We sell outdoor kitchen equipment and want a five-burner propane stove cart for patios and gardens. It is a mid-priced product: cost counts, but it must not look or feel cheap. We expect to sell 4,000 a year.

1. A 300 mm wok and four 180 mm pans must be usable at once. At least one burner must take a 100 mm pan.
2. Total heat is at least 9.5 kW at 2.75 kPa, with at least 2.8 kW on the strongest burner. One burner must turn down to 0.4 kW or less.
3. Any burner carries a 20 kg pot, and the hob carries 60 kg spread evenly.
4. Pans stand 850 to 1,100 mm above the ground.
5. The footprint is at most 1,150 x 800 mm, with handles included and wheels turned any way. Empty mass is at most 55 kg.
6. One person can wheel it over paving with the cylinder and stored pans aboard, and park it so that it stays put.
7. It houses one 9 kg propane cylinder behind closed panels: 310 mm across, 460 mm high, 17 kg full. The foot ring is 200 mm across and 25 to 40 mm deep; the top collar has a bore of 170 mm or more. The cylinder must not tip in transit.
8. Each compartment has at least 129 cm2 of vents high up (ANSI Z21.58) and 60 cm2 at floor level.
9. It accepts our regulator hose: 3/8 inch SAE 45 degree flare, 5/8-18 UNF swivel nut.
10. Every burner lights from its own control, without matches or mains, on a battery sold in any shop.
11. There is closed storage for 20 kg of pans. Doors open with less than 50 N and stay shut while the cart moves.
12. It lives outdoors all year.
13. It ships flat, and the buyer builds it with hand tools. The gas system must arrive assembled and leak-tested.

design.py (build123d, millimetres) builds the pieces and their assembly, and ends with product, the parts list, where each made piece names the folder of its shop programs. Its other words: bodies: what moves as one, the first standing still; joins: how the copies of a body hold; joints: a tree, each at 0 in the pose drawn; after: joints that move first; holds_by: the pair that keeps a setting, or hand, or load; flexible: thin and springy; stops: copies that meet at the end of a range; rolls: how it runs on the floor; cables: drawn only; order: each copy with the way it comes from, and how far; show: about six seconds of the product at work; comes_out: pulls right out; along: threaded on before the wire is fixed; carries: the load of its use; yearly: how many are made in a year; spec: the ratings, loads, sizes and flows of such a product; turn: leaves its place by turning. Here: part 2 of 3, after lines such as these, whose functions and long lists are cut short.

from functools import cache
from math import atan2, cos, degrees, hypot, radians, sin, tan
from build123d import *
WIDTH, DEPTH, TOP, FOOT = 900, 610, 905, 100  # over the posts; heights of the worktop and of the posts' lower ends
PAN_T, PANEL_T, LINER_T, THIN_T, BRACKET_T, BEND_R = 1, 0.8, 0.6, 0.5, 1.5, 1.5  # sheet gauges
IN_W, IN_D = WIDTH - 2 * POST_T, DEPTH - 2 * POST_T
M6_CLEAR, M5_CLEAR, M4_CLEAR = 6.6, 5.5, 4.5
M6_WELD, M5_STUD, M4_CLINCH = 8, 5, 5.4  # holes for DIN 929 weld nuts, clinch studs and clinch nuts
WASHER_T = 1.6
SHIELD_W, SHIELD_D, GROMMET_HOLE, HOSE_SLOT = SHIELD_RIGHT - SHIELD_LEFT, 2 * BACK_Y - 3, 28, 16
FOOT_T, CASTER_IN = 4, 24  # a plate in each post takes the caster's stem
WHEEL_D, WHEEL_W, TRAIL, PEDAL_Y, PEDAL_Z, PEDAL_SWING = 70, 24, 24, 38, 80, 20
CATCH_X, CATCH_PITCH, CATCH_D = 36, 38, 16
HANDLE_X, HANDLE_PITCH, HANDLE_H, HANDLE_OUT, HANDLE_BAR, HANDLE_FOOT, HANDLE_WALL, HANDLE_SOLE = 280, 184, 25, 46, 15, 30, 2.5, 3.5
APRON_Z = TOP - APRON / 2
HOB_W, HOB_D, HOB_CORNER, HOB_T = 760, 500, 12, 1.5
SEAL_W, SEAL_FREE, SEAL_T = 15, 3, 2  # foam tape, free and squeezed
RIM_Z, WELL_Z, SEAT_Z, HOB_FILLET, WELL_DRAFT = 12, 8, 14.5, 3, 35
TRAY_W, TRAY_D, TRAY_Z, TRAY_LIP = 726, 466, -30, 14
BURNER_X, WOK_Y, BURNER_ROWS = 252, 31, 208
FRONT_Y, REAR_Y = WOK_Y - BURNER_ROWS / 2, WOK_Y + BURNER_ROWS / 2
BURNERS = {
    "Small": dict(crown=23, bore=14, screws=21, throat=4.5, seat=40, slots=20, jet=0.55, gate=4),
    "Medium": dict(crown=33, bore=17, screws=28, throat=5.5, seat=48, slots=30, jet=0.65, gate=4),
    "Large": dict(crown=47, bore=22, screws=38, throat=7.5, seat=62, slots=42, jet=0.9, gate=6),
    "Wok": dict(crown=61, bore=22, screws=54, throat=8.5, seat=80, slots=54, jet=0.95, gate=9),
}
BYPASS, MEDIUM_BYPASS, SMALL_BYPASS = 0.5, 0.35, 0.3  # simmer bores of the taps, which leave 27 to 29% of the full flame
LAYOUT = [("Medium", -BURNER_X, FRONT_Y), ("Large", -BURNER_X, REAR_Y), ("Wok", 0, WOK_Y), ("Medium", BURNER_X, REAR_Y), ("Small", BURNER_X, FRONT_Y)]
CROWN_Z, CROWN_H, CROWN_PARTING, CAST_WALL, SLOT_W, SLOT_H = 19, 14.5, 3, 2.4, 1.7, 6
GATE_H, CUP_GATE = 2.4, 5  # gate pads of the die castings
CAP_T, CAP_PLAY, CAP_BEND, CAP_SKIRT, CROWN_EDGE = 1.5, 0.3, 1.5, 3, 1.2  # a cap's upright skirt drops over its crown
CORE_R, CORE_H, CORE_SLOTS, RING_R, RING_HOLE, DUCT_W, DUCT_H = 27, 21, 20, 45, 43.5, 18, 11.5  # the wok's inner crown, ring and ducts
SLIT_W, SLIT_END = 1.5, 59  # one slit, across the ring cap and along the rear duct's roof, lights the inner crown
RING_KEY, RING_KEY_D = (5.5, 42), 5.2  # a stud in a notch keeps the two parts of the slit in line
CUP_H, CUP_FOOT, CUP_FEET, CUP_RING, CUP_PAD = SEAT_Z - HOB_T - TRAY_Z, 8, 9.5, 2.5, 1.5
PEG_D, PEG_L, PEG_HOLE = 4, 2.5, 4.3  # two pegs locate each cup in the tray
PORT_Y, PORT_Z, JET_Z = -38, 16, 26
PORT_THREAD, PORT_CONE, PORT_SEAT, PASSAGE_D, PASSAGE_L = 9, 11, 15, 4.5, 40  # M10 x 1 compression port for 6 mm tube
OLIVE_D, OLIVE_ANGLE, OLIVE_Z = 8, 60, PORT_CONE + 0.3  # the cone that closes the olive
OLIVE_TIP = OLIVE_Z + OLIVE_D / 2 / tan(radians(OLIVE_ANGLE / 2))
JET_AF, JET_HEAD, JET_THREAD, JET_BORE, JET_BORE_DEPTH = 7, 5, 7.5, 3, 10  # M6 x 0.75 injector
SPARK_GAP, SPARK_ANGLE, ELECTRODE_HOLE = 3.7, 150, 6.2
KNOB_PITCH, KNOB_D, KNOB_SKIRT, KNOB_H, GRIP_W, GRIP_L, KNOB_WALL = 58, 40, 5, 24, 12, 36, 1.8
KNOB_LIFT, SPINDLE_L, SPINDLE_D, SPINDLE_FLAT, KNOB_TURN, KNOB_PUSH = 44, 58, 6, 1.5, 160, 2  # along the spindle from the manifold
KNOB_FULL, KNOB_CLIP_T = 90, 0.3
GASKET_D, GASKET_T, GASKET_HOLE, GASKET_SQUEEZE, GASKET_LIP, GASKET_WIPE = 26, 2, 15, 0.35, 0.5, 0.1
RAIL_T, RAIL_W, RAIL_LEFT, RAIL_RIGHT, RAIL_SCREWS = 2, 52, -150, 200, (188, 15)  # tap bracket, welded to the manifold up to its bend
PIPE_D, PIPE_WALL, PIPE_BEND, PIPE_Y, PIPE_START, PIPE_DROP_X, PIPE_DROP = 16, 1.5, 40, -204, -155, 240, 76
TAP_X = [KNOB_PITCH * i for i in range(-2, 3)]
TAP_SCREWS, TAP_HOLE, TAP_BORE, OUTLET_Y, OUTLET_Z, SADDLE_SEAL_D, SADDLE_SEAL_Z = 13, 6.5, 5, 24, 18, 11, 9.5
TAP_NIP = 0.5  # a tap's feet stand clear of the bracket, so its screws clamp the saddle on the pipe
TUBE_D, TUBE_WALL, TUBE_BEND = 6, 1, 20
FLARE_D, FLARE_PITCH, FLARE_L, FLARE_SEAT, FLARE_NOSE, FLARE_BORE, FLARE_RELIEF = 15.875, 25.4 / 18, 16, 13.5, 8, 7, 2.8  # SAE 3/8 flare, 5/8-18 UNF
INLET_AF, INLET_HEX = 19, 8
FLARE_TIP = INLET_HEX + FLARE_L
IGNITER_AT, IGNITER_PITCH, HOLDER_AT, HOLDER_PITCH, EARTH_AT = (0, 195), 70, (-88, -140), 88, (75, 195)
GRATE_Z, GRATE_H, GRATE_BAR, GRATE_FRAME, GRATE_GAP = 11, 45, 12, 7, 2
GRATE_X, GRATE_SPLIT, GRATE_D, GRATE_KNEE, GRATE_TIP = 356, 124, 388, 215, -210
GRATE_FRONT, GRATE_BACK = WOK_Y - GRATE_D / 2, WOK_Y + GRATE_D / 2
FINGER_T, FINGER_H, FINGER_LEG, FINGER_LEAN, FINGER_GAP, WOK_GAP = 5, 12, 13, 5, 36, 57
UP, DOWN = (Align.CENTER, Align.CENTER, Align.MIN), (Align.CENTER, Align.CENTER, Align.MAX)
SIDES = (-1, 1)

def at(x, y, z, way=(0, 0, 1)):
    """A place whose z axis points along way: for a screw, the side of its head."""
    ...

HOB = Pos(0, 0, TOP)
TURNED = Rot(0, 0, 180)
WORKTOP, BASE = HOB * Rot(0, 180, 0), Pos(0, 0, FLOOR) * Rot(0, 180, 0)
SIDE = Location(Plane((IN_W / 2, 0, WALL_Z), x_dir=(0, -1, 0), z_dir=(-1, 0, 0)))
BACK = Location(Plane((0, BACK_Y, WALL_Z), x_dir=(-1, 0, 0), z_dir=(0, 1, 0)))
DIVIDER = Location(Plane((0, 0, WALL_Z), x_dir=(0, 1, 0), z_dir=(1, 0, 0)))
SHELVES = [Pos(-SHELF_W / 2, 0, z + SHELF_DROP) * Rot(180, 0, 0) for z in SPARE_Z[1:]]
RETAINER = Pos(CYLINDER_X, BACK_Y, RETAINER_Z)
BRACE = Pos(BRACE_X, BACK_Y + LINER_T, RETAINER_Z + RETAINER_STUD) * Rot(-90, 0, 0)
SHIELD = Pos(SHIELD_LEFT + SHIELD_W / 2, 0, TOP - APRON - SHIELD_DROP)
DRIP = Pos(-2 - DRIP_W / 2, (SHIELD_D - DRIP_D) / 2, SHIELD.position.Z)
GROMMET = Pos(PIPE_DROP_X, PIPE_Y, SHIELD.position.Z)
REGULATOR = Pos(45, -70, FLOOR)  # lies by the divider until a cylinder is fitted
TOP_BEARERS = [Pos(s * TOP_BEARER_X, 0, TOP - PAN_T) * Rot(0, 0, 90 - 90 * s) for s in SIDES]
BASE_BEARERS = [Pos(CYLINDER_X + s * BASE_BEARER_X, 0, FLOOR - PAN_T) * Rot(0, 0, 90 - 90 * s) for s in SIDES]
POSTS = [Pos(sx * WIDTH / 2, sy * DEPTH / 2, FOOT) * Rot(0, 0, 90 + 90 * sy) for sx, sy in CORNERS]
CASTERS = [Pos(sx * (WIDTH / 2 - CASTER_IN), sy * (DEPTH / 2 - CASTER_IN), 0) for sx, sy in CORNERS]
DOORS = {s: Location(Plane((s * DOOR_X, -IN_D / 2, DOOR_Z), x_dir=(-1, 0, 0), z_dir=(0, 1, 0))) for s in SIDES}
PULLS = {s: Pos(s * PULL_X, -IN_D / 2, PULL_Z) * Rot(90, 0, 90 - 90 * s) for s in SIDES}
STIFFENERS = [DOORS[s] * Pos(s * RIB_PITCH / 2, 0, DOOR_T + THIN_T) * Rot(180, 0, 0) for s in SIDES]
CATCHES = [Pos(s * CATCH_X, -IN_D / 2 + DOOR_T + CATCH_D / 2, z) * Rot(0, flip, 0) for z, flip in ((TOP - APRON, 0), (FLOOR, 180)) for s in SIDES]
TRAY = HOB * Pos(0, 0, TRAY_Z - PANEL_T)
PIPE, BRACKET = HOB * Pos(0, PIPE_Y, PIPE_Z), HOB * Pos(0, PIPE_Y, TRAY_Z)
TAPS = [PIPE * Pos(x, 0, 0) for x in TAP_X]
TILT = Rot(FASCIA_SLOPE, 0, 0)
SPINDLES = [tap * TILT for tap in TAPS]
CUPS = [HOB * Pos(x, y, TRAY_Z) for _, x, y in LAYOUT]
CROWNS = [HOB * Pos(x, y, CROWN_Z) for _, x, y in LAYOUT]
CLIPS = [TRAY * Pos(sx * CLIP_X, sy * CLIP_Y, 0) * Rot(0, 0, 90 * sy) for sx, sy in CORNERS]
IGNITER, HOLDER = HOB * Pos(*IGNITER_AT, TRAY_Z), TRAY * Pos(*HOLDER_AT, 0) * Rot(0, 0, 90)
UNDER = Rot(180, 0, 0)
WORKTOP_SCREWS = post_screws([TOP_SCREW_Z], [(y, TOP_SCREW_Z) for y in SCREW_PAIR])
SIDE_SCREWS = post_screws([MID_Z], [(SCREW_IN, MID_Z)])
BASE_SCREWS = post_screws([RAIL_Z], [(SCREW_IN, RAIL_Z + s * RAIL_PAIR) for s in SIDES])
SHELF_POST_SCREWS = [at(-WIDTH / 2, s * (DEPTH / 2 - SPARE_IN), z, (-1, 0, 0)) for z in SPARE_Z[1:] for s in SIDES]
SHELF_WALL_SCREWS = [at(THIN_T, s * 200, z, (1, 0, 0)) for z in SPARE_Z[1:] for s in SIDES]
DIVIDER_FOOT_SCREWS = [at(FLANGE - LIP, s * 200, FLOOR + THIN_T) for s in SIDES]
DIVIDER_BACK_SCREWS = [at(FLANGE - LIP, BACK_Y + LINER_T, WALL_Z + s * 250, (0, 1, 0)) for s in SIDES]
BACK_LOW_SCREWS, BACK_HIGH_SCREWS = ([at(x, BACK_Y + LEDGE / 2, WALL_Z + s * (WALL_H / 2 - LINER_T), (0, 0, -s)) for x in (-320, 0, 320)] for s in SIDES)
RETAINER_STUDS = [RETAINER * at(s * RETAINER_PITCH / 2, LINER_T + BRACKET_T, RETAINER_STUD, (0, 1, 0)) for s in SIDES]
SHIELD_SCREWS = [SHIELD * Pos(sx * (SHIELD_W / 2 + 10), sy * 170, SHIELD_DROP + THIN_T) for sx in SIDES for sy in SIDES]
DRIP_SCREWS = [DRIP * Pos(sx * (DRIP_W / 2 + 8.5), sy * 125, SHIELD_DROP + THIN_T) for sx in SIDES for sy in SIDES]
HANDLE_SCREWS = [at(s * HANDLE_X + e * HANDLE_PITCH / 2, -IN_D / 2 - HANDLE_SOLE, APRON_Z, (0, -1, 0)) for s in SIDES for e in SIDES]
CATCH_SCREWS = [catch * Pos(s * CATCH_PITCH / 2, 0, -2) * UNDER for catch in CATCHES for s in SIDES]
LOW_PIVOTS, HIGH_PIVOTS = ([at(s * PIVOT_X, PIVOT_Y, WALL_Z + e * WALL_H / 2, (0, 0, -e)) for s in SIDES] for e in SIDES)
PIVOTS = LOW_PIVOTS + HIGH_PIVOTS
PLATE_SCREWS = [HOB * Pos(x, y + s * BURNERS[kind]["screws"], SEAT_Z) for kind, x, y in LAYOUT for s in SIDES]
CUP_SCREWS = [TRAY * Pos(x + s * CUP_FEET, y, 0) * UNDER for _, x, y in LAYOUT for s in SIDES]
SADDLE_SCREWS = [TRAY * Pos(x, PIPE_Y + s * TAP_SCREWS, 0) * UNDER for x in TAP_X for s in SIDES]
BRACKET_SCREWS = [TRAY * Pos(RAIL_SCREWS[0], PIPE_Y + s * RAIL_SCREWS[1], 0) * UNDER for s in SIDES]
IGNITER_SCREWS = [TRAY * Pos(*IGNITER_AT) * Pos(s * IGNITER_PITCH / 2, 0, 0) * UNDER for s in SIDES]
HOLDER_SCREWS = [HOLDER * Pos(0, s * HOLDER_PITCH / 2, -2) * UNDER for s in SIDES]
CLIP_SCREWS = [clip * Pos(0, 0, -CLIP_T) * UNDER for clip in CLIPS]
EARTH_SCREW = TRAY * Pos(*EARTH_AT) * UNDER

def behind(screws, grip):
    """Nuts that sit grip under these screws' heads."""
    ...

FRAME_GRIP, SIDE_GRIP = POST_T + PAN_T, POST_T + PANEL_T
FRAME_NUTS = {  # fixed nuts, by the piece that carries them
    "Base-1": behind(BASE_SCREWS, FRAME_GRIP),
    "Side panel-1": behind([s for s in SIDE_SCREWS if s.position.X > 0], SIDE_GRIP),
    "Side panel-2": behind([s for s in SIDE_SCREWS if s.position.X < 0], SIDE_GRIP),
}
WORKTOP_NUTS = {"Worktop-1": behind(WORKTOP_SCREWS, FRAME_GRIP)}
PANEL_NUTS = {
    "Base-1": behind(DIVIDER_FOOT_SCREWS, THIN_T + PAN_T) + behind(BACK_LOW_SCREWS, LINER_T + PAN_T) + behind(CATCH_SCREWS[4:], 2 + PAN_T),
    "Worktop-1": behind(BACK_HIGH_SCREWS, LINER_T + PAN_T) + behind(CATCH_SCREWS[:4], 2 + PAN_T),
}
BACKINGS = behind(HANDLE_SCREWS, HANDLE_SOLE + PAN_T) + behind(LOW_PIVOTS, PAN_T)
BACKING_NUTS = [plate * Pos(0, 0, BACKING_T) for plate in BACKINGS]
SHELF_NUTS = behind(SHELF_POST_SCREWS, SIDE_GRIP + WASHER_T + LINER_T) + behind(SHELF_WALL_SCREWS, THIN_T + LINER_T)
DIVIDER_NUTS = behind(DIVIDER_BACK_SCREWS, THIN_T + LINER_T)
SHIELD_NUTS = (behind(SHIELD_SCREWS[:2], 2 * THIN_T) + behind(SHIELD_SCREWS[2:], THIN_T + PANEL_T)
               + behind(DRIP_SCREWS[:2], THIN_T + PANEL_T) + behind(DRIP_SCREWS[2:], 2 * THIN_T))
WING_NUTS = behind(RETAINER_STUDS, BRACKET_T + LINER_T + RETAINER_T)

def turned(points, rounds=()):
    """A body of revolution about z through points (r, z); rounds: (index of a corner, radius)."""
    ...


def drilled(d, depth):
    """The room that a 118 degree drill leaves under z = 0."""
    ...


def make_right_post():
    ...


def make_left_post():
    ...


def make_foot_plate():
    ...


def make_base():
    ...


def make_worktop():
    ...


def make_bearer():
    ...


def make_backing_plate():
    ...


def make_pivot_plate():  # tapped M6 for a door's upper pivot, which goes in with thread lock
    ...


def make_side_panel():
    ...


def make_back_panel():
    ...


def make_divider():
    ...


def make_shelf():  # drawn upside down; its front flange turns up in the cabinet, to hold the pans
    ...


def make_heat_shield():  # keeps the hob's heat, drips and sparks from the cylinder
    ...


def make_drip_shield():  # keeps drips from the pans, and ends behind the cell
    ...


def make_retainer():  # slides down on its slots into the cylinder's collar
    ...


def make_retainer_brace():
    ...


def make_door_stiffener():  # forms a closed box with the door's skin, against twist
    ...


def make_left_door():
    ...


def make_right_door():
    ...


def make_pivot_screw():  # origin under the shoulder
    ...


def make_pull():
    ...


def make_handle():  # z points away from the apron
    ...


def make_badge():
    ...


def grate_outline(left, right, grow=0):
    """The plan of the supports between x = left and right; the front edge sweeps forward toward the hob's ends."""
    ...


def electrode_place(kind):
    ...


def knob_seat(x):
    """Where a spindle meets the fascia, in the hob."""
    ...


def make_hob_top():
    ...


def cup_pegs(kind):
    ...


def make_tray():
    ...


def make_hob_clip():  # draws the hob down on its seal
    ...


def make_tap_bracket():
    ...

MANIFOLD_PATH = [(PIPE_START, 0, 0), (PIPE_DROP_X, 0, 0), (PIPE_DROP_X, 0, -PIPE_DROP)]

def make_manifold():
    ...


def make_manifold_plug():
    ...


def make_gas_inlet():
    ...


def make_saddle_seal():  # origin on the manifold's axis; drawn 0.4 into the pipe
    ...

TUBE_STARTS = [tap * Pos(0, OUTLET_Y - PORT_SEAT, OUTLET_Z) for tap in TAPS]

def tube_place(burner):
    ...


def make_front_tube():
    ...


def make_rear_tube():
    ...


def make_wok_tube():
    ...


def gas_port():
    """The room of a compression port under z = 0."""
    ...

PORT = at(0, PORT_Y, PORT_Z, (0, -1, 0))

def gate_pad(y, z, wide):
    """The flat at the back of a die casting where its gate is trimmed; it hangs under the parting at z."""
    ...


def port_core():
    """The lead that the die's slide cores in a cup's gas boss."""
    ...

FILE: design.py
@cache
def cup_casting(kind):
    bore, screws = BURNERS[kind]["bore"], BURNERS[kind]["screws"]
    parting, floor, outer = CUP_H - CUP_PAD, CUP_FOOT + CAST_WALL, bore + CUP_RING
    with BuildPart() as room:
        add(turned([(0, floor), (bore - 1.2, floor), (bore, CUP_H + CUP_RING), (0, CUP_H + CUP_RING)], [(1, 2)]))
        with BuildSketch(Plane.XZ) as ridge:  # carries the gas passage to the injector
            with Locations((0, floor - 1)):
                Trapezoid(10, PORT_Z + 5.6 - floor, 87, align=(Align.CENTER, Align.MIN))
            fillet(ridge.vertices().group_by(Axis.Y)[-1], 4)
        extrude(amount=bore, mode=Mode.SUBTRACT)
        with Locations((0, 0, floor - 1)):
            Cone(6, 5.3, JET_Z - floor + 1, align=UP, mode=Mode.SUBTRACT)
        fillet([e for e in room.edges() if e.bounding_box().max.Z < JET_Z - 1], 1)
    with BuildPart() as cup:
        for angle, reach, r in ((90, screws, 4.5), (270, screws, 4.5), (SPARK_ANGLE, electrode_place(kind).position.length, 5.5)):  # ears
            with BuildSketch(Plane.XY.offset(parting).rotated((0, 0, angle))) as ear:
                Polygon((bore - 2, -r - 1.5), (reach + r, -r), (reach + r, r), (bore - 2, r + 1.5), align=None)
                fillet(ear.vertices().group_by(Axis.X)[-1], 3)
            extrude(amount=-8, taper=2)
        add(turned([(0, parting - 6), (100, parting - 3.5), (100, parting), (0, parting)]), mode=Mode.INTERSECT)
        gate_pad(screws + 4.5, parting, CUP_GATE)
        with Locations((0, 0, parting)), GridLocations(0, 2 * screws, 1, 2):
            Cone(4, 3.8, CUP_PAD, align=UP)
        add(turned([(0, CUP_FOOT), (outer - 1, CUP_FOOT), (outer, parting), (outer - 0.2, CUP_H + CUP_RING), (0, CUP_H + CUP_RING)], [(1, 2)]))
        with Locations(PORT):
            Cone(7.9, 7.2, -PORT_Y - bore + 3, align=DOWN)
        with GridLocations(2 * CUP_FEET, 0, 2, 1):
            Cone(3.7, 4, CUP_FOOT + 1.5, align=UP)
        with Locations(*cup_pegs(kind)), Locations((0, 0, -PEG_L)):
            Cone(PEG_D / 2 - 0.1, PEG_D / 2 + 0.4, PEG_L + CUP_FOOT + 1.5, align=UP)
        add(room.part, mode=Mode.SUBTRACT)
        with Locations((0, 0, JET_Z)):
            Cone(1.9, 2.3, JET_Z - PORT_Z, align=DOWN, mode=Mode.SUBTRACT)
        add(port_core().moved(PORT), mode=Mode.SUBTRACT)
        with Locations((0, 0, CUP_H)), PolarLocations(bore, 3):  # notches that key the crown
            Box(8, CAST_WALL + 0.8, CUP_RING, align=UP, mode=Mode.SUBTRACT)
    return cup.part

def cup(kind):
    with BuildPart() as body:
        add(cup_casting(kind))
        with Locations(PORT):
            add([gas_port(), drilled(PASSAGE_D, PASSAGE_L)], mode=Mode.SUBTRACT)
        with Locations((0, 0, JET_Z)):
            add(drilled(5.25, JET_Z - PORT_Z), mode=Mode.SUBTRACT)
            Cylinder(3, JET_THREAD + 1.2, align=DOWN, mode=Mode.SUBTRACT)
        with Locations((0, 0, CUP_H)), GridLocations(0, 2 * BURNERS[kind]["screws"], 1, 2):
            Cylinder(2, 10, align=DOWN, mode=Mode.SUBTRACT)
        with GridLocations(2 * CUP_FEET, 0, 2, 1):
            Cylinder(2, CUP_FOOT + CAST_WALL + 1, align=UP, mode=Mode.SUBTRACT)
        with Locations(electrode_place(kind)):
            Hole(ELECTRODE_HOLE / 2)
    return body.part


def injector(kind):  # origin under the hexagon
    with BuildPart() as jet:
        with BuildSketch():
            RegularPolygon(JET_AF / 2, 6, major_radius=False)
        extrude(amount=JET_HEAD)
        add(turned([(0, 0), (2.5, 0), (2.5, -1.5), (3, -1.5), (3, 0.5 - JET_THREAD), (2.5, -JET_THREAD), (0, -JET_THREAD)]))
        with Locations(Pos(0, 0, -JET_THREAD) * UNDER):
            add(drilled(JET_BORE, JET_BORE_DEPTH), mode=Mode.SUBTRACT)
        Hole(BURNERS[kind]["jet"] / 2)
    return jet.part


def flame_slots(radius, top, count):
    with BuildPart() as slot:
        with BuildSketch(Plane.YZ.offset(radius - 4)), Locations((0, top - SLOT_H)):
            Trapezoid(SLOT_W, SLOT_H, 93, align=(Align.CENTER, Align.MIN))
        extrude(amount=5)
    with PolarLocations(0, count):
        add(slot.part.moved(Rot(0, 0, 180 / count)), mode=Mode.SUBTRACT)


def venturi(kind):
    """The mixing tube, and the three legs that stand in the cup's notches."""
    r, bore = BURNERS[kind]["throat"], BURNERS[kind]["bore"]
    with BuildPart() as tube:
        with BuildSketch(Plane.XY.offset(0.5)), PolarLocations((r + bore + 3.5) / 2, 3):
            Rectangle(bore + 0.5 - r, CAST_WALL + 0.3)
        extrude(amount=TRAY_Z + CUP_H - CROWN_Z - 0.5, taper=2)
        add(turned([(r + 0.9, -13), (r + 2.4, -13), (r + 2.8, 0), (r + 5, 0), (r + 5, CAST_WALL), (r + 2.8, CAST_WALL), (r + 2.4, 8), (r + 0.7, 8), (r, CROWN_PARTING)], [(2, 1), (5, 1)]))
    return tube.part


def crown(kind):
    size = BURNERS[kind]
    r, hub = size["crown"], size["throat"] + 4
    with BuildPart() as head:
        add(turned([(hub, 0), (r - 2, 0), (r, CROWN_PARTING), (r - 0.3, CROWN_H), (r - CAST_WALL, CROWN_H), (r - CAST_WALL - 0.6, CAST_WALL), (hub, CAST_WALL)], [(1, 2), (3, CROWN_EDGE), (5, 1)]))
        add(venturi(kind))
        gate_pad(r, CROWN_PARTING, size["gate"])
        flame_slots(r, CROWN_H, size["slots"])
    return head.part


def make_wok_crown():
    size = BURNERS["Wok"]
    r, hub, w, skirt = size["crown"], size["throat"] + 4, CAST_WALL, SEAT_Z + 0.5 - CROWN_Z
    with BuildPart() as head:
        add(turned([(RING_R + 0.1, 0), (r - 1.7, 0), (r - 1.4, skirt), (r + 0.7, skirt), (r + 1, CROWN_PARTING), (r, CROWN_PARTING + 1), (r - 0.3, CROWN_H), (r - w, CROWN_H),
                    (r - w - 0.6, w), (RING_R + w + 0.6, w), (RING_R + w, CROWN_H), (RING_R + 0.4, CROWN_H), (RING_R, CROWN_PARTING)], [(6, CROWN_EDGE), (8, 1), (9, 1)]))
        add(turned([(hub, 0), (CORE_R - 0.1, 0), (CORE_R, CROWN_PARTING), (CORE_R - 0.3, DUCT_H), (CORE_R - w, DUCT_H), (CORE_R - w - 0.5, w), (hub, w)], [(5, 1)]))
        spokes = [Plane.YZ.rotated((0, 0, 90 * i)) for i in range(4)]
        half = DUCT_W / 2
        with BuildSketch(*[p.offset(CORE_R - 4) for p in spokes]):  # four ducts feed the ring
            Polygon((0.1 - half, 0), (half - 0.1, 0), (half, CROWN_PARTING), (half - 0.3, DUCT_H), (0.3 - half, DUCT_H), (-half, CROWN_PARTING), align=None)
        extrude(amount=RING_R - CORE_R + 4.5)
        with BuildSketch(*[p.offset(CORE_R - 6) for p in spokes]):
            Polygon((w + 0.5 - half, w), (half - w - 0.5, w), (half - w, DUCT_H), (half, DUCT_H), (half + 0.2, CROWN_H), (-half - 0.2, CROWN_H), (-half, DUCT_H), (w - half, DUCT_H), align=None)
        extrude(amount=RING_R - CORE_R + 11, mode=Mode.SUBTRACT)
        with BuildSketch(*[p.offset(r - 4) for p in spokes]), Locations((0, skirt)):  # air openings
            Trapezoid(20, -skirt, 85, align=(Align.CENTER, Align.MIN))
        extrude(amount=6, mode=Mode.SUBTRACT)
        add(venturi("Wok"))
        gate_pad(r + 1, CROWN_PARTING, size["gate"])
        flame_slots(r, CROWN_H, size["slots"])
    return head.part


def make_inner_crown():  # lies on the wok crown and roofs its ducts
    roof = CROWN_H - 0.2
    with BuildPart() as head:
        with BuildSketch(Plane.XY.offset(DUCT_H)):
            Rectangle(2 * (RING_R + 2), DUCT_W - 0.5)
            Rectangle(DUCT_W - 0.5, 2 * (RING_R + 2))
            Circle(CORE_R - 1, mode=Mode.SUBTRACT)
        extrude(amount=roof - DUCT_H)
        add(turned([(CORE_R - 3, DUCT_H), (CORE_R, DUCT_H), (CORE_R - 0.3, CORE_H), (CORE_R - CAST_WALL, CORE_H)], [(2, CROWN_EDGE)]))
        with Locations((0, 0, roof)):  # three studs centre the ring cap, the fourth keys it
            with PolarLocations(RING_HOLE - 3.5, 3, 180, 270):
                Cone(3, 1.5, 5, align=UP)
            with Locations(RING_KEY):
                Cone(RING_KEY_D / 2 - 0.4, 1.5, 5, align=UP)
        with BuildSketch(Plane.XY.offset(DUCT_H)):
            SlotCenterPoint((0, (CORE_R + 1.5 + RING_HOLE) / 2), (0, RING_HOLE), SLIT_W)
        extrude(amount=roof - DUCT_H, taper=-2, mode=Mode.SUBTRACT)
        flame_slots(CORE_R, CORE_H, CORE_SLOTS)
    return head.part


def cap_form(radius, under):
    """All that lies under a cap's top face, or under a skin that far inside it."""
    top = CAP_T - under
    r = radius + CAP_PLAY + top
    return turned([(0, -10), (r, -10), (r, top), (0, top)], [(2, CAP_BEND + top)])


def cap(radius):
    with BuildPart() as lid:
        add(cap_form(radius, 0))
        add(cap_form(radius, CAP_T), mode=Mode.SUBTRACT)
        split(bisect_by=Plane.XY.offset(-CAP_SKIRT))
    return lid.part

def make_ring_cap():
    with BuildPart() as lid:
        add(cap(BURNERS["Wok"]["crown"]))
        with BuildSketch():
            Circle(RING_HOLE)
            SlotCenterPoint((0, (RING_HOLE + SLIT_END) / 2), (0, SLIT_END), SLIT_W)
            with Locations(RING_KEY):
                Circle(RING_KEY_D / 2)
        extrude(amount=CAP_T, mode=Mode.SUBTRACT)
    return lid.part


def make_small_cup(): return cup("Small")
def make_medium_cup(): return cup("Medium")
def make_large_cup(): return cup("Large")
def make_wok_cup(): return cup("Wok")
def make_small_injector(): return injector("Small")
def make_medium_injector(): return injector("Medium")
def make_large_injector(): return injector("Large")
def make_wok_injector(): return injector("Wok")
def make_small_crown(): return crown("Small")
def make_medium_crown(): return crown("Medium")
def make_large_crown(): return crown("Large")
def make_small_cap(): return cap(BURNERS["Small"]["crown"])
def make_medium_cap(): return cap(BURNERS["Medium"]["crown"])
def make_large_cap(): return cap(BURNERS["Large"]["crown"])
def make_inner_cap(): return cap(CORE_R)


def knob_form(wall):
    """The knob's outside, or the hollow that lies wall inside it."""
    with BuildPart() as grip:
        with BuildSketch():
            RectangleRounded(GRIP_W + 0.8 - 2 * wall, GRIP_L - 2 * wall, 2.4 - wall)
        extrude(amount=KNOB_H, taper=1 if wall else 1.5)
        with BuildSketch(Plane.YZ), Locations((8, KNOB_H - 55)):  # arched back, falling toward the cook
            Circle(55 - wall)
        extrude(amount=GRIP_W, both=True, mode=Mode.INTERSECT)
        r, top = KNOB_D / 2 - wall, KNOB_SKIRT - wall
        add(turned([(0, 0), (r, 0), (r - 0.15, top), (0, top + 1)], [(2, 0.6 if wall else 1)]))
    return grip.part


def spindle_section(play):
    with BuildSketch() as section:
        Circle(SPINDLE_D / 2 + play)
        with Locations((0, SPINDLE_FLAT + play + SPINDLE_D / 2)):
            Rectangle(2 * SPINDLE_D, SPINDLE_D, mode=Mode.SUBTRACT)
    return section.sketch

def make_knob():
    mouth, seat, wall = 1, SPINDLE_L - KNOB_LIFT, KNOB_CLIP_T
    with BuildPart() as socket:  # takes the spring clip for a 6 mm D spindle
        with BuildSketch(Plane.XY.offset(mouth)):
            with Locations((0, (SPINDLE_FLAT - SPINDLE_D / 2) / 2)):
                Rectangle(GRIP_W, SPINDLE_D / 2 + SPINDLE_FLAT + 2 * (KNOB_WALL + wall) + 0.4)
        extrude(amount=KNOB_H, taper=-0.6)
        add(knob_form(KNOB_WALL / 2), mode=Mode.INTERSECT)
    with BuildPart() as knob:
        add(knob_form(0))
        add(knob_form(KNOB_WALL), mode=Mode.SUBTRACT)
        add(socket.part)
        extrude(Pos(0, 0, mouth) * spindle_section(wall + 0.2), seat - mouth, taper=0.5, mode=Mode.SUBTRACT)
        with BuildSketch(Plane.XY.offset(mouth + 1)):  # five crush ribs keep the clip in the knob
            with PolarLocations(SPINDLE_D / 2 + wall, 3, 180, 270):
                Rectangle(1, 0.8)
            with Locations((0, SPINDLE_FLAT + wall)), GridLocations(3, 0, 2, 1):
                Rectangle(0.8, 1)
            add(spindle_section(wall - 0.11), mode=Mode.SUBTRACT)
        extrude(amount=seat - mouth - 1)
        extrude(Pos(0, 0, seat) * spindle_section(-0.35), KNOB_H - seat - 3, taper=1, mode=Mode.SUBTRACT)
    return knob.part


def make_knob_gasket():  # buttons into the hob top; a thin lip wipes the spindle
    lip, neck, low = SPINDLE_D / 2 - GASKET_WIPE, GASKET_HOLE / 2 + GASKET_SQUEEZE, -GASKET_SQUEEZE
    bore, top = neck - 2, low + GASKET_T
    return turned([(bore, top), (GASKET_D / 2, top), (GASKET_D / 2, low), (neck, low), (neck, -HOB_T), (neck + 0.5, -HOB_T), (neck + 0.5, -HOB_T - 0.5), (neck - 0.5, -HOB_T - 1.5),
                   (bore, -HOB_T - 1.5), (bore, low), (lip, low), (lip, low + GASKET_LIP), (bore, low + GASKET_LIP)], [(1, 0.8)])


def finger(reach, leg=True):
    """A finger along x from the frame's outer edge; without its leg, a length of bar."""
    low = GRATE_H - FINGER_H
    with BuildPart() as bar:
        with BuildSketch(Plane.XZ) as side:
            start = [(FINGER_LEAN, GRATE_H), (0.5, 1), (FINGER_LEG - 1, 1), (FINGER_LEG + FINGER_LEAN, low)] if leg else [(0.3, GRATE_H), (0, low)]
            Polygon(*start, (reach, low), (reach - 0.3, GRATE_H), align=None)
            if leg:
                fillet(side.vertices().sort_by_distance(start[0])[0], 5)
                fillet(side.vertices().sort_by_distance(start[3])[0], 3)
        extrude(amount=FINGER_T, both=True)
        with BuildSketch(Plane.YZ):
            Trapezoid(FINGER_T + 2, GRATE_H, 88.7, align=(Align.CENTER, Align.MIN))
        extrude(amount=reach, mode=Mode.INTERSECT)
    return bar.part


def grate_feet(left, right):
    inset = GRATE_BAR / 2
    return [(x, y) for x in (left + inset, right - inset) for y in (GRATE_FRONT + inset + 4, GRATE_BACK - inset - 4)]


def grate_casting(left, right, fingers, bars=()):
    """A frame with fingers (x, y, heading, reach) and cross bars of the same form."""
    with BuildPart() as grate:
        extrude(grate_outline(left, right), GRATE_FRAME, taper=4)
        extrude(grate_outline(left, right, -GRATE_BAR), GRATE_FRAME, taper=-4, mode=Mode.SUBTRACT)
        add([finger(reach, (x, y, heading, reach) in fingers).moved(Pos(x, y) * Rot(0, 0, heading)) for x, y, heading, reach in (*fingers, *bars)])
    return grate.part


@cache
def side_casting():
    left, span = GRATE_SPLIT + GRATE_GAP, GRATE_X - GRATE_SPLIT - GRATE_GAP
    front = GRATE_FRONT + (GRATE_TIP - GRATE_FRONT) * (BURNER_X - GRATE_KNEE) / (GRATE_X - GRATE_KNEE) + 1
    return grate_casting(left, GRATE_X, [
        *[(left, y, 0, BURNER_X - FINGER_GAP - left) for y in (FRONT_Y, REAR_Y)],
        *[(GRATE_X, y, 180, GRATE_X - BURNER_X - FINGER_GAP) for y in (FRONT_Y, REAR_Y)],
        (left, WOK_Y, 0, span / 2 + 1), (GRATE_X, WOK_Y, 180, span / 2 + 1),
        (BURNER_X, front, 90, FRONT_Y - FINGER_GAP - front), (BURNER_X, GRATE_BACK, 270, GRATE_BACK - REAR_Y - FINGER_GAP)],
        [(BURNER_X, FRONT_Y + FINGER_GAP, 90, REAR_Y - FRONT_Y - 2 * FINGER_GAP)])


@cache
def centre_casting():
    return grate_casting(-GRATE_SPLIT, GRATE_SPLIT, [
        *[(s * GRATE_SPLIT, y, 90 + 90 * s, GRATE_SPLIT + 1) for s in SIDES for y in (FRONT_Y, REAR_Y)],
        *[(s * GRATE_SPLIT, WOK_Y, 90 + 90 * s, GRATE_SPLIT - WOK_GAP) for s in SIDES],
        (0, GRATE_FRONT, 90, WOK_Y - WOK_GAP - GRATE_FRONT), (0, GRATE_BACK, 270, GRATE_BACK - WOK_Y - WOK_GAP)])


GRATE_SPANS = [(-GRATE_X, -GRATE_SPLIT - GRATE_GAP), (-GRATE_SPLIT, GRATE_SPLIT), (GRATE_SPLIT + GRATE_GAP, GRATE_X)]
GRATE_FOOT_D, GRATE_FOOT_DEPTH = 4, 4


def support(casting, span):
    with BuildPart() as grate:
        add(casting)
        with Locations(*[Pos(x, y) * UNDER for x, y in grate_feet(*span)]):
            add(drilled(GRATE_FOOT_D, GRATE_FOOT_DEPTH), mode=Mode.SUBTRACT)
    return grate.part


def make_left_support(): return support(side_casting().mirror(Plane.YZ), GRATE_SPANS[0])
def make_centre_support(): return support(centre_casting(), GRATE_SPANS[1])
def make_right_support(): return support(side_casting(), GRATE_SPANS[2])


# Bought parts
def button_screw(d, length):
    head, high, key, flange = {4: (7.6, 2.2, 2.5, 0), 5: (9.5, 2.75, 3, 0), 6: (10.5, 3.3, 4, 13.6)}[d]
    with BuildPart() as screw:
        with BuildSketch(Plane.XZ):
            with BuildLine():
                Polyline((key * 0.7, high), (0, high), (0, -length), (d / 2 - 0.5, -length), (d / 2, 0.5 - length), (d / 2, 0), (head / 2, 0), (head / 2, high / 8))
                RadiusArc((head / 2, high / 8), (key * 0.7, high), -head * 0.55)
            make_face()
        revolve(axis=Axis.Z)
        if flange:
            Cylinder(flange / 2, 1.2, align=UP)
        with BuildSketch(Plane.XY.offset(high)):
            RegularPolygon(key / 2, 6, major_radius=False)
        extrude(amount=-high * 0.6, mode=Mode.SUBTRACT)
    return screw.part


def tapping_screw(d, length):
    r = 0.95 * d
    with BuildPart() as screw:
        add(turned([(0, -length), (0.4, -length), (d / 2, 0.8 * d - length), (d / 2, 0), (r, 0), (r, 0.48 * d), (0.65 * r, 0.83 * d), (0, 0.83 * d)]))
        with Locations((0, 0, 0.83 * d)):  # cross recess
            for angle in (0, 90):
                Box(d, 1, 2, rotation=(0, 0, angle), align=DOWN, mode=Mode.SUBTRACT)
    return screw.part


def nut(d, af, high):
    with BuildPart() as body:
        with BuildSketch():
            RegularPolygon(af / 2, 6, major_radius=False)
            Circle(d / 2, mode=Mode.SUBTRACT)
        extrude(amount=high)
    return body.part


def lock_nut(d, af, high):
    with BuildPart() as body:
        add(nut(d, af, 0.8 * d))
        add(turned([(d / 2, 0), (0.47 * af, 0), (0.47 * af, 0.9 * high), (0.4 * af, high), (d / 2, high)]))
    return body.part


def make_wing_nut():
    with BuildPart() as body:
        Cone(5, 4, 6.5, align=UP)
        with BuildSketch(Plane.XZ):
            Polygon((3, 1), (6, 1), (12.5, 8), (11.5, 13), (8, 12), (3, 6), align=None)
            mirror(about=Plane.YZ)
        extrude(amount=1, both=True)
        Hole(2.5)
    return body.part


def clinch_nut(d, shank, body, high):
    return turned([(d / 2, -0.9), (shank / 2, -0.9), (shank / 2, 0), (body / 2, 0), (body / 2, high), (d / 2, high)])


def make_weld_nut():  # DIN 929 M6
    with BuildPart() as body:
        add(nut(6, 11, 5))
        pilot = M6_WELD / 2 - 0.05
        add(turned([(3, -0.7), (pilot, -0.7), (pilot, 0), (3, 0)]))
    return body.part


def make_retainer_stud():
    return turned([(0, 0), (M5_STUD / 2, 0), (M5_STUD / 2, 11.4), (1.9, 12), (0, 12)])


def washer(d):
    return turned([(d / 2 + 0.2, 0), (d, 0), (d, WASHER_T), (d / 2 + 0.2, WASHER_T)])


def make_caster_stem():
    return turned([(0, FOOT - 12), (6, FOOT - 12), (6, FOOT - 7), (19, FOOT - 7), (19, FOOT - 3), (15, FOOT), (5, FOOT), (5, FOOT + 20), (0, FOOT + 20)])


def make_caster_fork():
    axle, cheek = WHEEL_D / 2, WHEEL_W / 2 + 2
    with BuildPart() as fork:
        for wall, high, mode in ((2, FOOT - 13, Mode.ADD), (0, FOOT - 15, Mode.SUBTRACT)):
            with BuildSketch():
                Circle(19 + wall)
                with Locations((0, TRAIL + wall / 2 - 1 + 2 * (wall == 0))):
                    Rectangle(2 * (cheek + wall), 2 * TRAIL)
            extrude(amount=high, mode=mode)
        with BuildSketch(Plane.YZ) as side:
            Polygon((-22, FOOT), (-22, 73), (4, 68), (TRAIL - 9, axle - 9), (TRAIL + 9, axle - 9), (TRAIL + 11, 68), (46, 76), (46, 84), (24, 84), (20, FOOT), align=None)
            fillet(side.vertices().group_by(Axis.Y)[0], 7)
            fillet(side.vertices().sort_by_distance((4, 68))[0], 18)
        extrude(amount=25, both=True, mode=Mode.INTERSECT)
        add(turned([(6.05, FOOT - 13), (20, FOOT - 13), (21, FOOT - 10), (19, FOOT - 7.05), (6.05, FOOT - 7.05)]))
        with Locations((0, TRAIL, axle)):
            Cylinder(4, 2 * cheek + 18, rotation=(0, 90, 0))
        with Locations(*[at(s * (cheek + 2), TRAIL, axle, (s, 0, 0)) for s in SIDES]):
            add(nut(8, 13, 5))
        with Locations((0, PEDAL_Y, PEDAL_Z)):
            Cylinder(2, 2 * cheek + 6, rotation=(0, 90, 0))
    return fork.part


def make_caster_hub():
    half, r = WHEEL_W / 2, WHEEL_D / 2 - 7
    side = [(4.05, half + 1.8), (9, half + 1.8), (17, half - 1), (18, half - 5), (r - 6, half - 5), (r - 5, half), (r, half)]
    return turned(side + [(u, -v) for u, v in side[::-1]])


def make_caster_tyre():
    half, r = WHEEL_W / 2, WHEEL_D / 2
    return turned([(r - 7, -half), (r, -half), (r, half), (r - 7, half)], [(1, 4), (2, 4)])


def make_caster_pedal():
    with BuildPart() as pedal:
        with BuildSketch(Plane.YZ):
            Polygon((-4, -3), (5, -5), (16.2, -16), (17.9, -14.6), (10, -2), (36, 9), (36, 12), (10, 5), (-4, 3.5), align=None)
            Circle(2.05, mode=Mode.SUBTRACT)
        extrude(amount=WHEEL_W / 2 + 1.8, both=True)
    return pedal.part


def make_catch():  # hangs under z = 0
    with BuildPart() as catch:
        Box(CATCH_PITCH + 10, CATCH_D - 2, 2, align=DOWN)
        Box(CATCH_PITCH - 10, CATCH_D - 2, 13, align=DOWN)
        with Locations((0, -1, -6), (0, -1, -11)):  # pole plates
            Box(CATCH_PITCH - 14, CATCH_D - 2, 1.5)
        with GridLocations(CATCH_PITCH, 0, 2, 1):
            Hole(M4_CLEAR / 2)
    return catch.part


def make_hob_seal():  # drawn free; the hob's edge and the tray's lip sink into it
    with BuildPart() as seal:
        with BuildSketch():
            RectangleRounded(HOB_W + 2, HOB_D + 2, HOB_CORNER + 1)
            Rectangle(HOB_W + 2 - 2 * SEAL_W, HOB_D + 2 - 2 * SEAL_W, mode=Mode.SUBTRACT)
        extrude(amount=SEAL_FREE)
    return seal.part


SWITCH_TABS = [(27, -4, 25), (27, -4, 19)]


@cache
def make_tap():  # origin on the manifold's axis; its spring, off notch and stops are left out
    r = PIPE_D / 2
    with BuildPart() as tap:
        with Locations((0, 0, TAP_NIP - r)):
            Box(20, 2 * TAP_SCREWS + 10, r + 12 - TAP_NIP, align=UP)
        with Locations(TILT * Pos(0, 0, 10)):
            Cylinder(10, 20, align=UP)
        outlet = at(0, OUTLET_Y, OUTLET_Z, (0, 1, 0))
        with Locations(outlet):
            Cylinder(7.5, OUTLET_Y, align=DOWN)
        with Locations((15, -4, 22)):  # ignition switch
            Box(14, 14, 12)
        with Locations(*SWITCH_TABS), Locations((-2.5, 0, 0)):
            Box(5, 4.8, 0.8)
        Cylinder(r, 20, rotation=(0, 90, 0), mode=Mode.SUBTRACT)
        Box(20, PIPE_D, r, align=DOWN, mode=Mode.SUBTRACT)
        Cylinder(SADDLE_SEAL_D / 2 + 0.6, SADDLE_SEAL_Z, align=UP, mode=Mode.SUBTRACT)
        with Locations((0, 0, r - 2)):
            Cylinder(3, 4, align=UP)
        Cylinder(TAP_BORE / 2, 13, align=UP, mode=Mode.SUBTRACT)
        with Locations(TILT):
            add(turned([(0, 11.5), (6.02, 11.5), (6.02, 27), (SPINDLE_D / 2 + 0.02, 27), (SPINDLE_D / 2 + 0.02, 31), (0, 31)]), mode=Mode.SUBTRACT)
        with Locations(outlet):
            add([gas_port(), drilled(TAP_BORE, OUTLET_Y)], mode=Mode.SUBTRACT)
        with Locations((0, 0, -r)), GridLocations(0, 2 * TAP_SCREWS, 1, 2):
            Cylinder(2, 11, align=UP, mode=Mode.SUBTRACT)
    return tap.part


def make_tap_spindle(bypass):  # with its plug, which is shut as drawn
    low, port = 11.5 + KNOB_PUSH, 18.3
    with BuildPart() as spindle:
        add(turned([(0, low), (6, low), (6, 27), (SPINDLE_D / 2, 27), (SPINDLE_D / 2, SPINDLE_L), (0, SPINDLE_L)]))
        with Locations((0, SPINDLE_FLAT + SPINDLE_D / 2, KNOB_LIFT)):
            Box(2 * SPINDLE_D, SPINDLE_D, SPINDLE_L, align=UP, mode=Mode.SUBTRACT)
        Cylinder(4.5, 24, align=UP, mode=Mode.SUBTRACT)
        with BuildSketch(Plane.YZ), Locations((0, port)):  # full flame at a quarter turn
            Rectangle(TAP_BORE, TAP_BORE + KNOB_PUSH)
        extrude(amount=7, mode=Mode.SUBTRACT)
        with Locations(Rot(0, 0, KNOB_FULL - KNOB_TURN) * at(0, 0, port, (1, 0, 0))):  # simmer at the stop
            Cylinder(bypass / 2, 7, align=UP, mode=Mode.SUBTRACT)
    return spindle.part


def make_tube_nut():  # origin on the port's face; nut and olive are drawn as one
    with BuildPart() as body:
        with Locations((0, 0, 1)):
            add(nut(TUBE_D, 11, 5))
        r = OLIVE_D / 2
        nose = OLIVE_Z + (OLIVE_TIP - OLIVE_Z) * (r - 3.1) / r
        add(turned([(3, 1), (5, 1), (5, 1.5 - PORT_THREAD), (r, 1.5 - PORT_THREAD), (r, -OLIVE_Z), (3.1, -nose), (3, -nose)]))
    return body.part


def make_knob_clip():  # the spring on its flat is drawn 0.2 into the spindle
    seat = SPINDLE_L - KNOB_LIFT
    with BuildPart() as clip:
        with BuildSketch(Plane.XY.offset(1)):
            add(spindle_section(KNOB_CLIP_T))
            add(spindle_section(0.02), mode=Mode.SUBTRACT)
            with Locations(Rot(0, 0, 45) * Pos(0, -SPINDLE_D / 2)):  # open seam
                Rectangle(0.6, 2, mode=Mode.SUBTRACT)
        extrude(amount=seat - 1)
        with BuildSketch(Plane.YZ):
            Polygon((SPINDLE_FLAT + 0.1, 3), (SPINDLE_FLAT + 0.1, seat - 2), (SPINDLE_FLAT - 0.2, seat - 5), align=None)
        extrude(amount=1.5, both=True)
    return clip.part


def make_grommet():  # stretched over the inlet; drawn 0.2 into the pipe
    bore, groove, rim = PIPE_D / 2 - 0.2, GROMMET_HOLE / 2, GROMMET_HOLE / 2 + 2
    return turned([(bore, -4), (rim, -4), (rim, 0), (groove, 0), (groove, THIN_T), (rim, THIN_T), (groove - 1, 5), (bore, 5)])


HOSE_TAIL, REGULATOR_OUTLET = 52, (0, -60, 25)


def make_hose_nut():  # with the hose's crimped tail; origin as the gas inlet's
    seat = FLARE_TIP - (FLARE_D - FLARE_NOSE) / 2
    with BuildPart() as body:
        with Locations((0, 0, INLET_HEX + 4)):
            add(nut(FLARE_D, INLET_AF, FLARE_L))
        add(turned([(FLARE_D / 2, seat), (8.5, seat), (8.5, HOSE_TAIL), (FLARE_BORE / 2, HOSE_TAIL), (FLARE_BORE / 2, FLARE_TIP), (FLARE_NOSE / 2, FLARE_TIP)]))
    return body.part


def make_regulator():  # its handwheel screws on the cylinder valve's 1-5/16 Acme thread; the inside is left out
    _, tail, high = REGULATOR_OUTLET
    with BuildPart() as body:
        add(turned([(0, 0), (14, 0), (16, 12), (30, 17), (30, 28), (22, 36), (0, 36)]))
        with Locations(at(0, 0, high, (0, 1, 0))):
            add(turned([(0, tail), (8.5, tail), (8.5, 40), (high, 44), (high, 75), (16.7, 75), (16.7, 52), (6, 52), (6, 68), (0, 68)]))
    return body.part


ELECTRODE_TAIL, ELECTRODE_TIP = -20, 15.5


def make_electrode():  # origin under its collar
    return turned([(0, ELECTRODE_TAIL), (1, ELECTRODE_TAIL), (1, -14), (3, -14), (3, 0), (4.5, 0), (4.5, CUP_PAD), (3, CUP_PAD),
                   (3, ELECTRODE_TIP - 4), (1, ELECTRODE_TIP - 3), (1, ELECTRODE_TIP), (0, ELECTRODE_TIP)])


SPARK_TABS = [(x, -24, 12) for x in (-24, -12, 0, 12, 24)]
SUPPLY_TABS, EARTH_TAB = [(-36, -8, 16), (-36, 6, 16)], (36, 0, 16)


def make_igniter():
    with BuildPart() as box:
        Box(IGNITER_PITCH + 12, 14, 10, align=UP)
        Box(60, 36, 22, align=UP)
        with Locations(*[at(*tab, (0, -1, 0)) for tab in SPARK_TABS]):
            Cylinder(3.5, 6, align=DOWN)
        with Locations(*[(x * 33 / 36, y, z) for x, y, z in (*SUPPLY_TABS, EARTH_TAB)]):
            Box(6, 4.8, 0.8)
        with GridLocations(IGNITER_PITCH, 0, 2, 1):
            Cylinder(2, 9, align=UP, mode=Mode.SUBTRACT)
    return box.part


CELL_D, CELL_L, CELL_Z = 34.2, 61.5, -20  # IEC R20
CELL_TABS = [(-4, 0, 8), (4, 0, 8)]


def make_cell_holder():  # hangs under z = 0; its two tabs stand up through the tray
    with BuildPart() as holder:
        Box(CELL_D + 3.6, CELL_L + 10, 26, align=DOWN)
        Box(14, HOLDER_PITCH + 10, 2, align=DOWN)
        with Locations((0, 0, CELL_Z)):
            Cylinder(CELL_D / 2 + 0.1, CELL_L + 6, rotation=(90, 0, 0), mode=Mode.SUBTRACT)
            with GridLocations(0, CELL_L + 3, 1, 2):  # spring and stud
                Cylinder(4, 3, rotation=(90, 0, 0))
        with Locations(*CELL_TABS):
            Box(0.8, 4.8, 8, align=DOWN)
        with GridLocations(0, HOLDER_PITCH, 1, 2):
            Hole(M4_CLEAR / 2)
    return holder.part


def make_cell():
    end = CELL_L / 2
    return turned([(0, -end), (CELL_D / 2, -end), (CELL_D / 2, end - 1.5), (4.5, end - 1.5), (4.5, end), (0, end)])


def make_support_foot():
    stem = GRATE_FOOT_D / 2 + 0.1
    return turned([(0, WELL_Z - GRATE_Z), (3.5, WELL_Z - GRATE_Z), (4, 0), (stem, 0), (stem, GRATE_FOOT_DEPTH - 0.3), (0, GRATE_FOOT_DEPTH - 0.3)])


ELECTRODES = [place * electrode_place(kind) * Pos(0, 0, CUP_H - CUP_PAD) for place, (kind, _, _) in zip(CUPS, LAYOUT)]

WHEELS = [caster * at(0, TRAIL, WHEEL_D / 2, (1, 0, 0)) for caster in CASTERS]
INLET, KNOBS = PIPE * Pos(MANIFOLD_PATH[-1]) * UNDER, [spindle * Pos(0, 0, KNOB_LIFT) for spindle in SPINDLES]
ON_JET, ON_CROWN, GRATES = Pos(0, 0, JET_Z), Pos(0, 0, CROWN_H), HOB * Pos(0, 0, GRATE_Z)

if __name__ == "__main__":
    def copies(piece, places):
        return [place * piece for place in places]

    assembly = Compound(children=[
        BASE * make_base(),  # Base-1
        *copies(make_bearer(), BASE_BEARERS),  # Base bearer
        *copies(make_right_post(), POSTS[:2]),  # Right post
        *copies(make_left_post(), POSTS[2:]),  # Left post
        *copies(make_foot_plate(), [c * Pos(0, 0, FOOT) for c in CASTERS]),  # Foot plate
        *copies(make_caster_stem(), CASTERS),  # Caster stem
        *copies(make_caster_fork(), CASTERS),  # Caster fork
        *copies(make_caster_hub(), WHEELS),  # Caster hub
        *copies(make_caster_tyre(), WHEELS),  # Caster tyre
        *copies(make_caster_pedal(), [c * Pos(0, PEDAL_Y, PEDAL_Z) for c in CASTERS]),  # Caster pedal
        *copies(lock_nut(10, 16, 11.4), [c * Pos(0, 0, FOOT + FOOT_T) for c in CASTERS]),  # Caster nut
        *copies(make_side_panel(), [SIDE, TURNED * SIDE]),  # Side panel

        BACK * make_back_panel(),  # Back panel-1
        DIVIDER * make_divider(),  # Divider-1
        *copies(make_shelf(), SHELVES),  # Shelf
        RETAINER * make_retainer(),  # Cylinder retainer-1
        BRACE * make_retainer_brace(),  # Retainer brace-1
        SHIELD * make_heat_shield(),  # Heat shield-1
        DRIP * make_drip_shield(),  # Drip shield-1
        GROMMET * make_grommet(),  # Grommet-1
        WORKTOP * make_worktop(),  # Worktop-1
        *copies(make_bearer(), TOP_BEARERS),  # Worktop bearer
        *copies(make_handle(), [Pos(s * HANDLE_X, -IN_D / 2, APRON_Z) * Rot(90, 0, 0) for s in SIDES]),  # Handle
        Pos(0, -IN_D / 2, APRON_Z) * Rot(90, 0, 0) * make_badge(),  # Badge-1
        DOORS[-1] * make_left_door(),  # Left door-1
        DOORS[1] * make_right_door(),  # Right door-1
        *copies(make_door_stiffener(), STIFFENERS),  # Door stiffener
        *copies(make_pull(), PULLS.values()),  # Pull
        *copies(make_pivot_screw(), PIVOTS),  # Pivot screw
        *copies(make_pivot_plate(), behind(HIGH_PIVOTS, PAN_T)),  # Pivot plate
        *copies(make_backing_plate(), BACKINGS),  # Backing plate
        *copies(lock_nut(6, 10, 7), BACKING_NUTS),  # Backing nut
        *copies(make_weld_nut(), sum(FRAME_NUTS.values(), [])),  # Frame nut
        *copies(make_weld_nut(), sum(WORKTOP_NUTS.values(), [])),  # Worktop nut
        *copies(clinch_nut(4, M4_CLINCH, 7.9, 2), sum(PANEL_NUTS.values(), [])),  # Panel nut
        *copies(washer(8), LOW_PIVOTS),  # Door washer
        *copies(washer(6), behind(SHELF_POST_SCREWS, SIDE_GRIP)),  # Shelf washer
        *copies(make_catch(), CATCHES),  # Catch
        *copies(button_screw(4, 6), CATCH_SCREWS),  # Catch screw
        *copies(button_screw(6, 8), BASE_SCREWS),  # Base screw
        *copies(button_screw(6, 8), SIDE_SCREWS),  # Side screw
        *copies(button_screw(6, 8), WORKTOP_SCREWS),  # Worktop screw
        *copies(button_screw(6, 16), HANDLE_SCREWS),  # Handle screw
        *copies(button_screw(5, 12), SHELF_POST_SCREWS),  # Long shelf screw
        *copies(button_screw(5, 10), SHELF_WALL_SCREWS),  # Short shelf screw
        *copies(lock_nut(5, 8, 6.2), SHELF_NUTS),  # Shelf nut
        *copies(button_screw(4, 6), DIVIDER_FOOT_SCREWS + BACK_LOW_SCREWS + BACK_HIGH_SCREWS),  # Panel screw
        *copies(button_screw(4, 8), DIVIDER_BACK_SCREWS),  # Divider screw
        *copies(lock_nut(4, 7, 5), DIVIDER_NUTS),  # Divider nut
        *copies(button_screw(4, 8), SHIELD_SCREWS + DRIP_SCREWS),  # Shield screw
        *copies(lock_nut(4, 7, 5), SHIELD_NUTS),  # Shield nut
        *copies(make_retainer_stud(), behind(RETAINER_STUDS, 0)),  # Retainer stud
        *copies(make_wing_nut(), WING_NUTS),  # Wing nut
        HOB * make_hob_seal(),  # Hob seal-1
        TRAY * make_tray(),  # Tray-1
        HOB * make_hob_top(),  # Hob top-1
        *copies(make_hob_clip(), CLIPS),  # Hob clip
        BRACKET * make_tap_bracket(),  # Tap bracket-1
        PIPE * make_manifold(),  # Manifold-1
        PIPE * at(*MANIFOLD_PATH[0], (-1, 0, 0)) * make_manifold_plug(),  # Manifold plug-1
        INLET * make_gas_inlet(),  # Gas inlet-1
        INLET * make_hose_nut(),  # Hose nut-1
        REGULATOR * make_regulator(),  # Regulator-1
        *copies(make_saddle_seal(), TAPS),  # Saddle seal
        *copies(make_tap(), TAPS[1:3]),  # Tap
        *copies(make_tap_spindle(BYPASS), SPINDLES[1:3]),  # Tap spindle
        *copies(make_tap(), [TAPS[0], TAPS[3]]),  # Medium tap
        *copies(make_tap_spindle(MEDIUM_BYPASS), [SPINDLES[0], SPINDLES[3]]),  # Medium tap spindle
        TAPS[4] * make_tap(),  # Small tap-1
        SPINDLES[4] * make_tap_spindle(SMALL_BYPASS),  # Small tap spindle-1
        *copies(make_knob(), KNOBS),  # Knob
        *copies(make_knob_clip(), KNOBS),  # Knob clip
        *copies(make_knob_gasket(), [HOB * knob_seat(x) for x in TAP_X]),  # Knob gasket
        *copies(make_front_tube(), [tube_place(0), tube_place(4)]),  # Front tube
        *copies(make_rear_tube(), [tube_place(1), tube_place(3)]),  # Rear tube
        TUBE_STARTS[2] * make_wok_tube(),  # Wok tube-1
        *copies(make_tube_nut(), [t * at(0, OUTLET_Y, OUTLET_Z, (0, 1, 0)) for t in TAPS] + [c * PORT for c in CUPS]),  # Tube nut
        *copies(make_medium_cup(), [CUPS[0], CUPS[3]]),  # Medium cup
        CUPS[1] * make_large_cup(),  # Large cup-1
        CUPS[2] * make_wok_cup(),  # Wok cup-1
        CUPS[4] * make_small_cup(),  # Small cup-1
        *copies(make_medium_injector(), [CUPS[0] * ON_JET, CUPS[3] * ON_JET]),  # Medium injector
        CUPS[1] * ON_JET * make_large_injector(),  # Large injector-1
        CUPS[2] * ON_JET * make_wok_injector(),  # Wok injector-1
        CUPS[4] * ON_JET * make_small_injector(),  # Small injector-1
        *copies(make_medium_crown(), [CROWNS[0], CROWNS[3]]),  # Medium crown
        CROWNS[1] * make_large_crown(),  # Large crown-1
        CROWNS[2] * make_wok_crown(),  # Wok crown-1
        CROWNS[2] * make_inner_crown(),  # Inner crown-1
        CROWNS[4] * make_small_crown(),  # Small crown-1
        *copies(make_medium_cap(), [CROWNS[0] * ON_CROWN, CROWNS[3] * ON_CROWN]),  # Medium cap
        CROWNS[1] * ON_CROWN * make_large_cap(),  # Large cap-1
        CROWNS[2] * ON_CROWN * make_ring_cap(),  # Ring cap-1
        CROWNS[2] * Pos(0, 0, CORE_H) * make_inner_cap(),  # Inner cap-1
        CROWNS[4] * ON_CROWN * make_small_cap(),  # Small cap-1
        *copies(make_electrode(), ELECTRODES),  # Electrode
        IGNITER * make_igniter(),  # Igniter-1
        HOLDER * make_cell_holder(),  # Cell holder-1
        HOLDER * at(0, 0, CELL_Z, (0, 1, 0)) * make_cell(),  # Cell-1
        GRATES * make_left_support(),  # Left support-1
        GRATES * make_centre_support(),  # Centre support-1
        GRATES * make_right_support(),  # Right support-1
        *copies(make_support_foot(), [GRATES * Pos(x, y) for span in GRATE_SPANS for x, y in grate_feet(*span)]),  # Support foot
        *copies(button_screw(4, 8), PLATE_SCREWS),  # Plate screw
        *copies(button_screw(4, 8), CUP_SCREWS),  # Cup screw
        *copies(button_screw(4, 12), SADDLE_SCREWS),  # Saddle screw
        *copies(button_screw(4, 10), BRACKET_SCREWS),  # Bracket screw
        *copies(lock_nut(4, 7, 5), behind(BRACKET_SCREWS, PANEL_T + RAIL_T)),  # Bracket nut
        *copies(button_screw(4, 8), IGNITER_SCREWS + [EARTH_SCREW]),  # Tray screw
        HOB * Pos(*EARTH_AT, TRAY_Z) * lock_nut(4, 7, 5),  # Earth nut-1
        *copies(tapping_screw(3.5, 9.5), CLIP_SCREWS + HOLDER_SCREWS),  # Sheet screw
    ])


def each(name, count, first=1):
    return [f"{name}-{i}" for i in range(first, first + count)]


def burner_copies(part):
    """The copies of a burner's part, in the order of the knobs."""
    return [f"{kind} {part}-{1 + [k for k, _, _ in LAYOUT[:i]].count(kind)}" for i, (kind, _, _) in enumerate(LAYOUT)]


def way(place):
    return [round(v, 6) for v in place.z_axis.direction]


def spot(place, offset=(0, 0, 0)):
    return [round(v, 3) for v in (place * Pos(offset)).position]
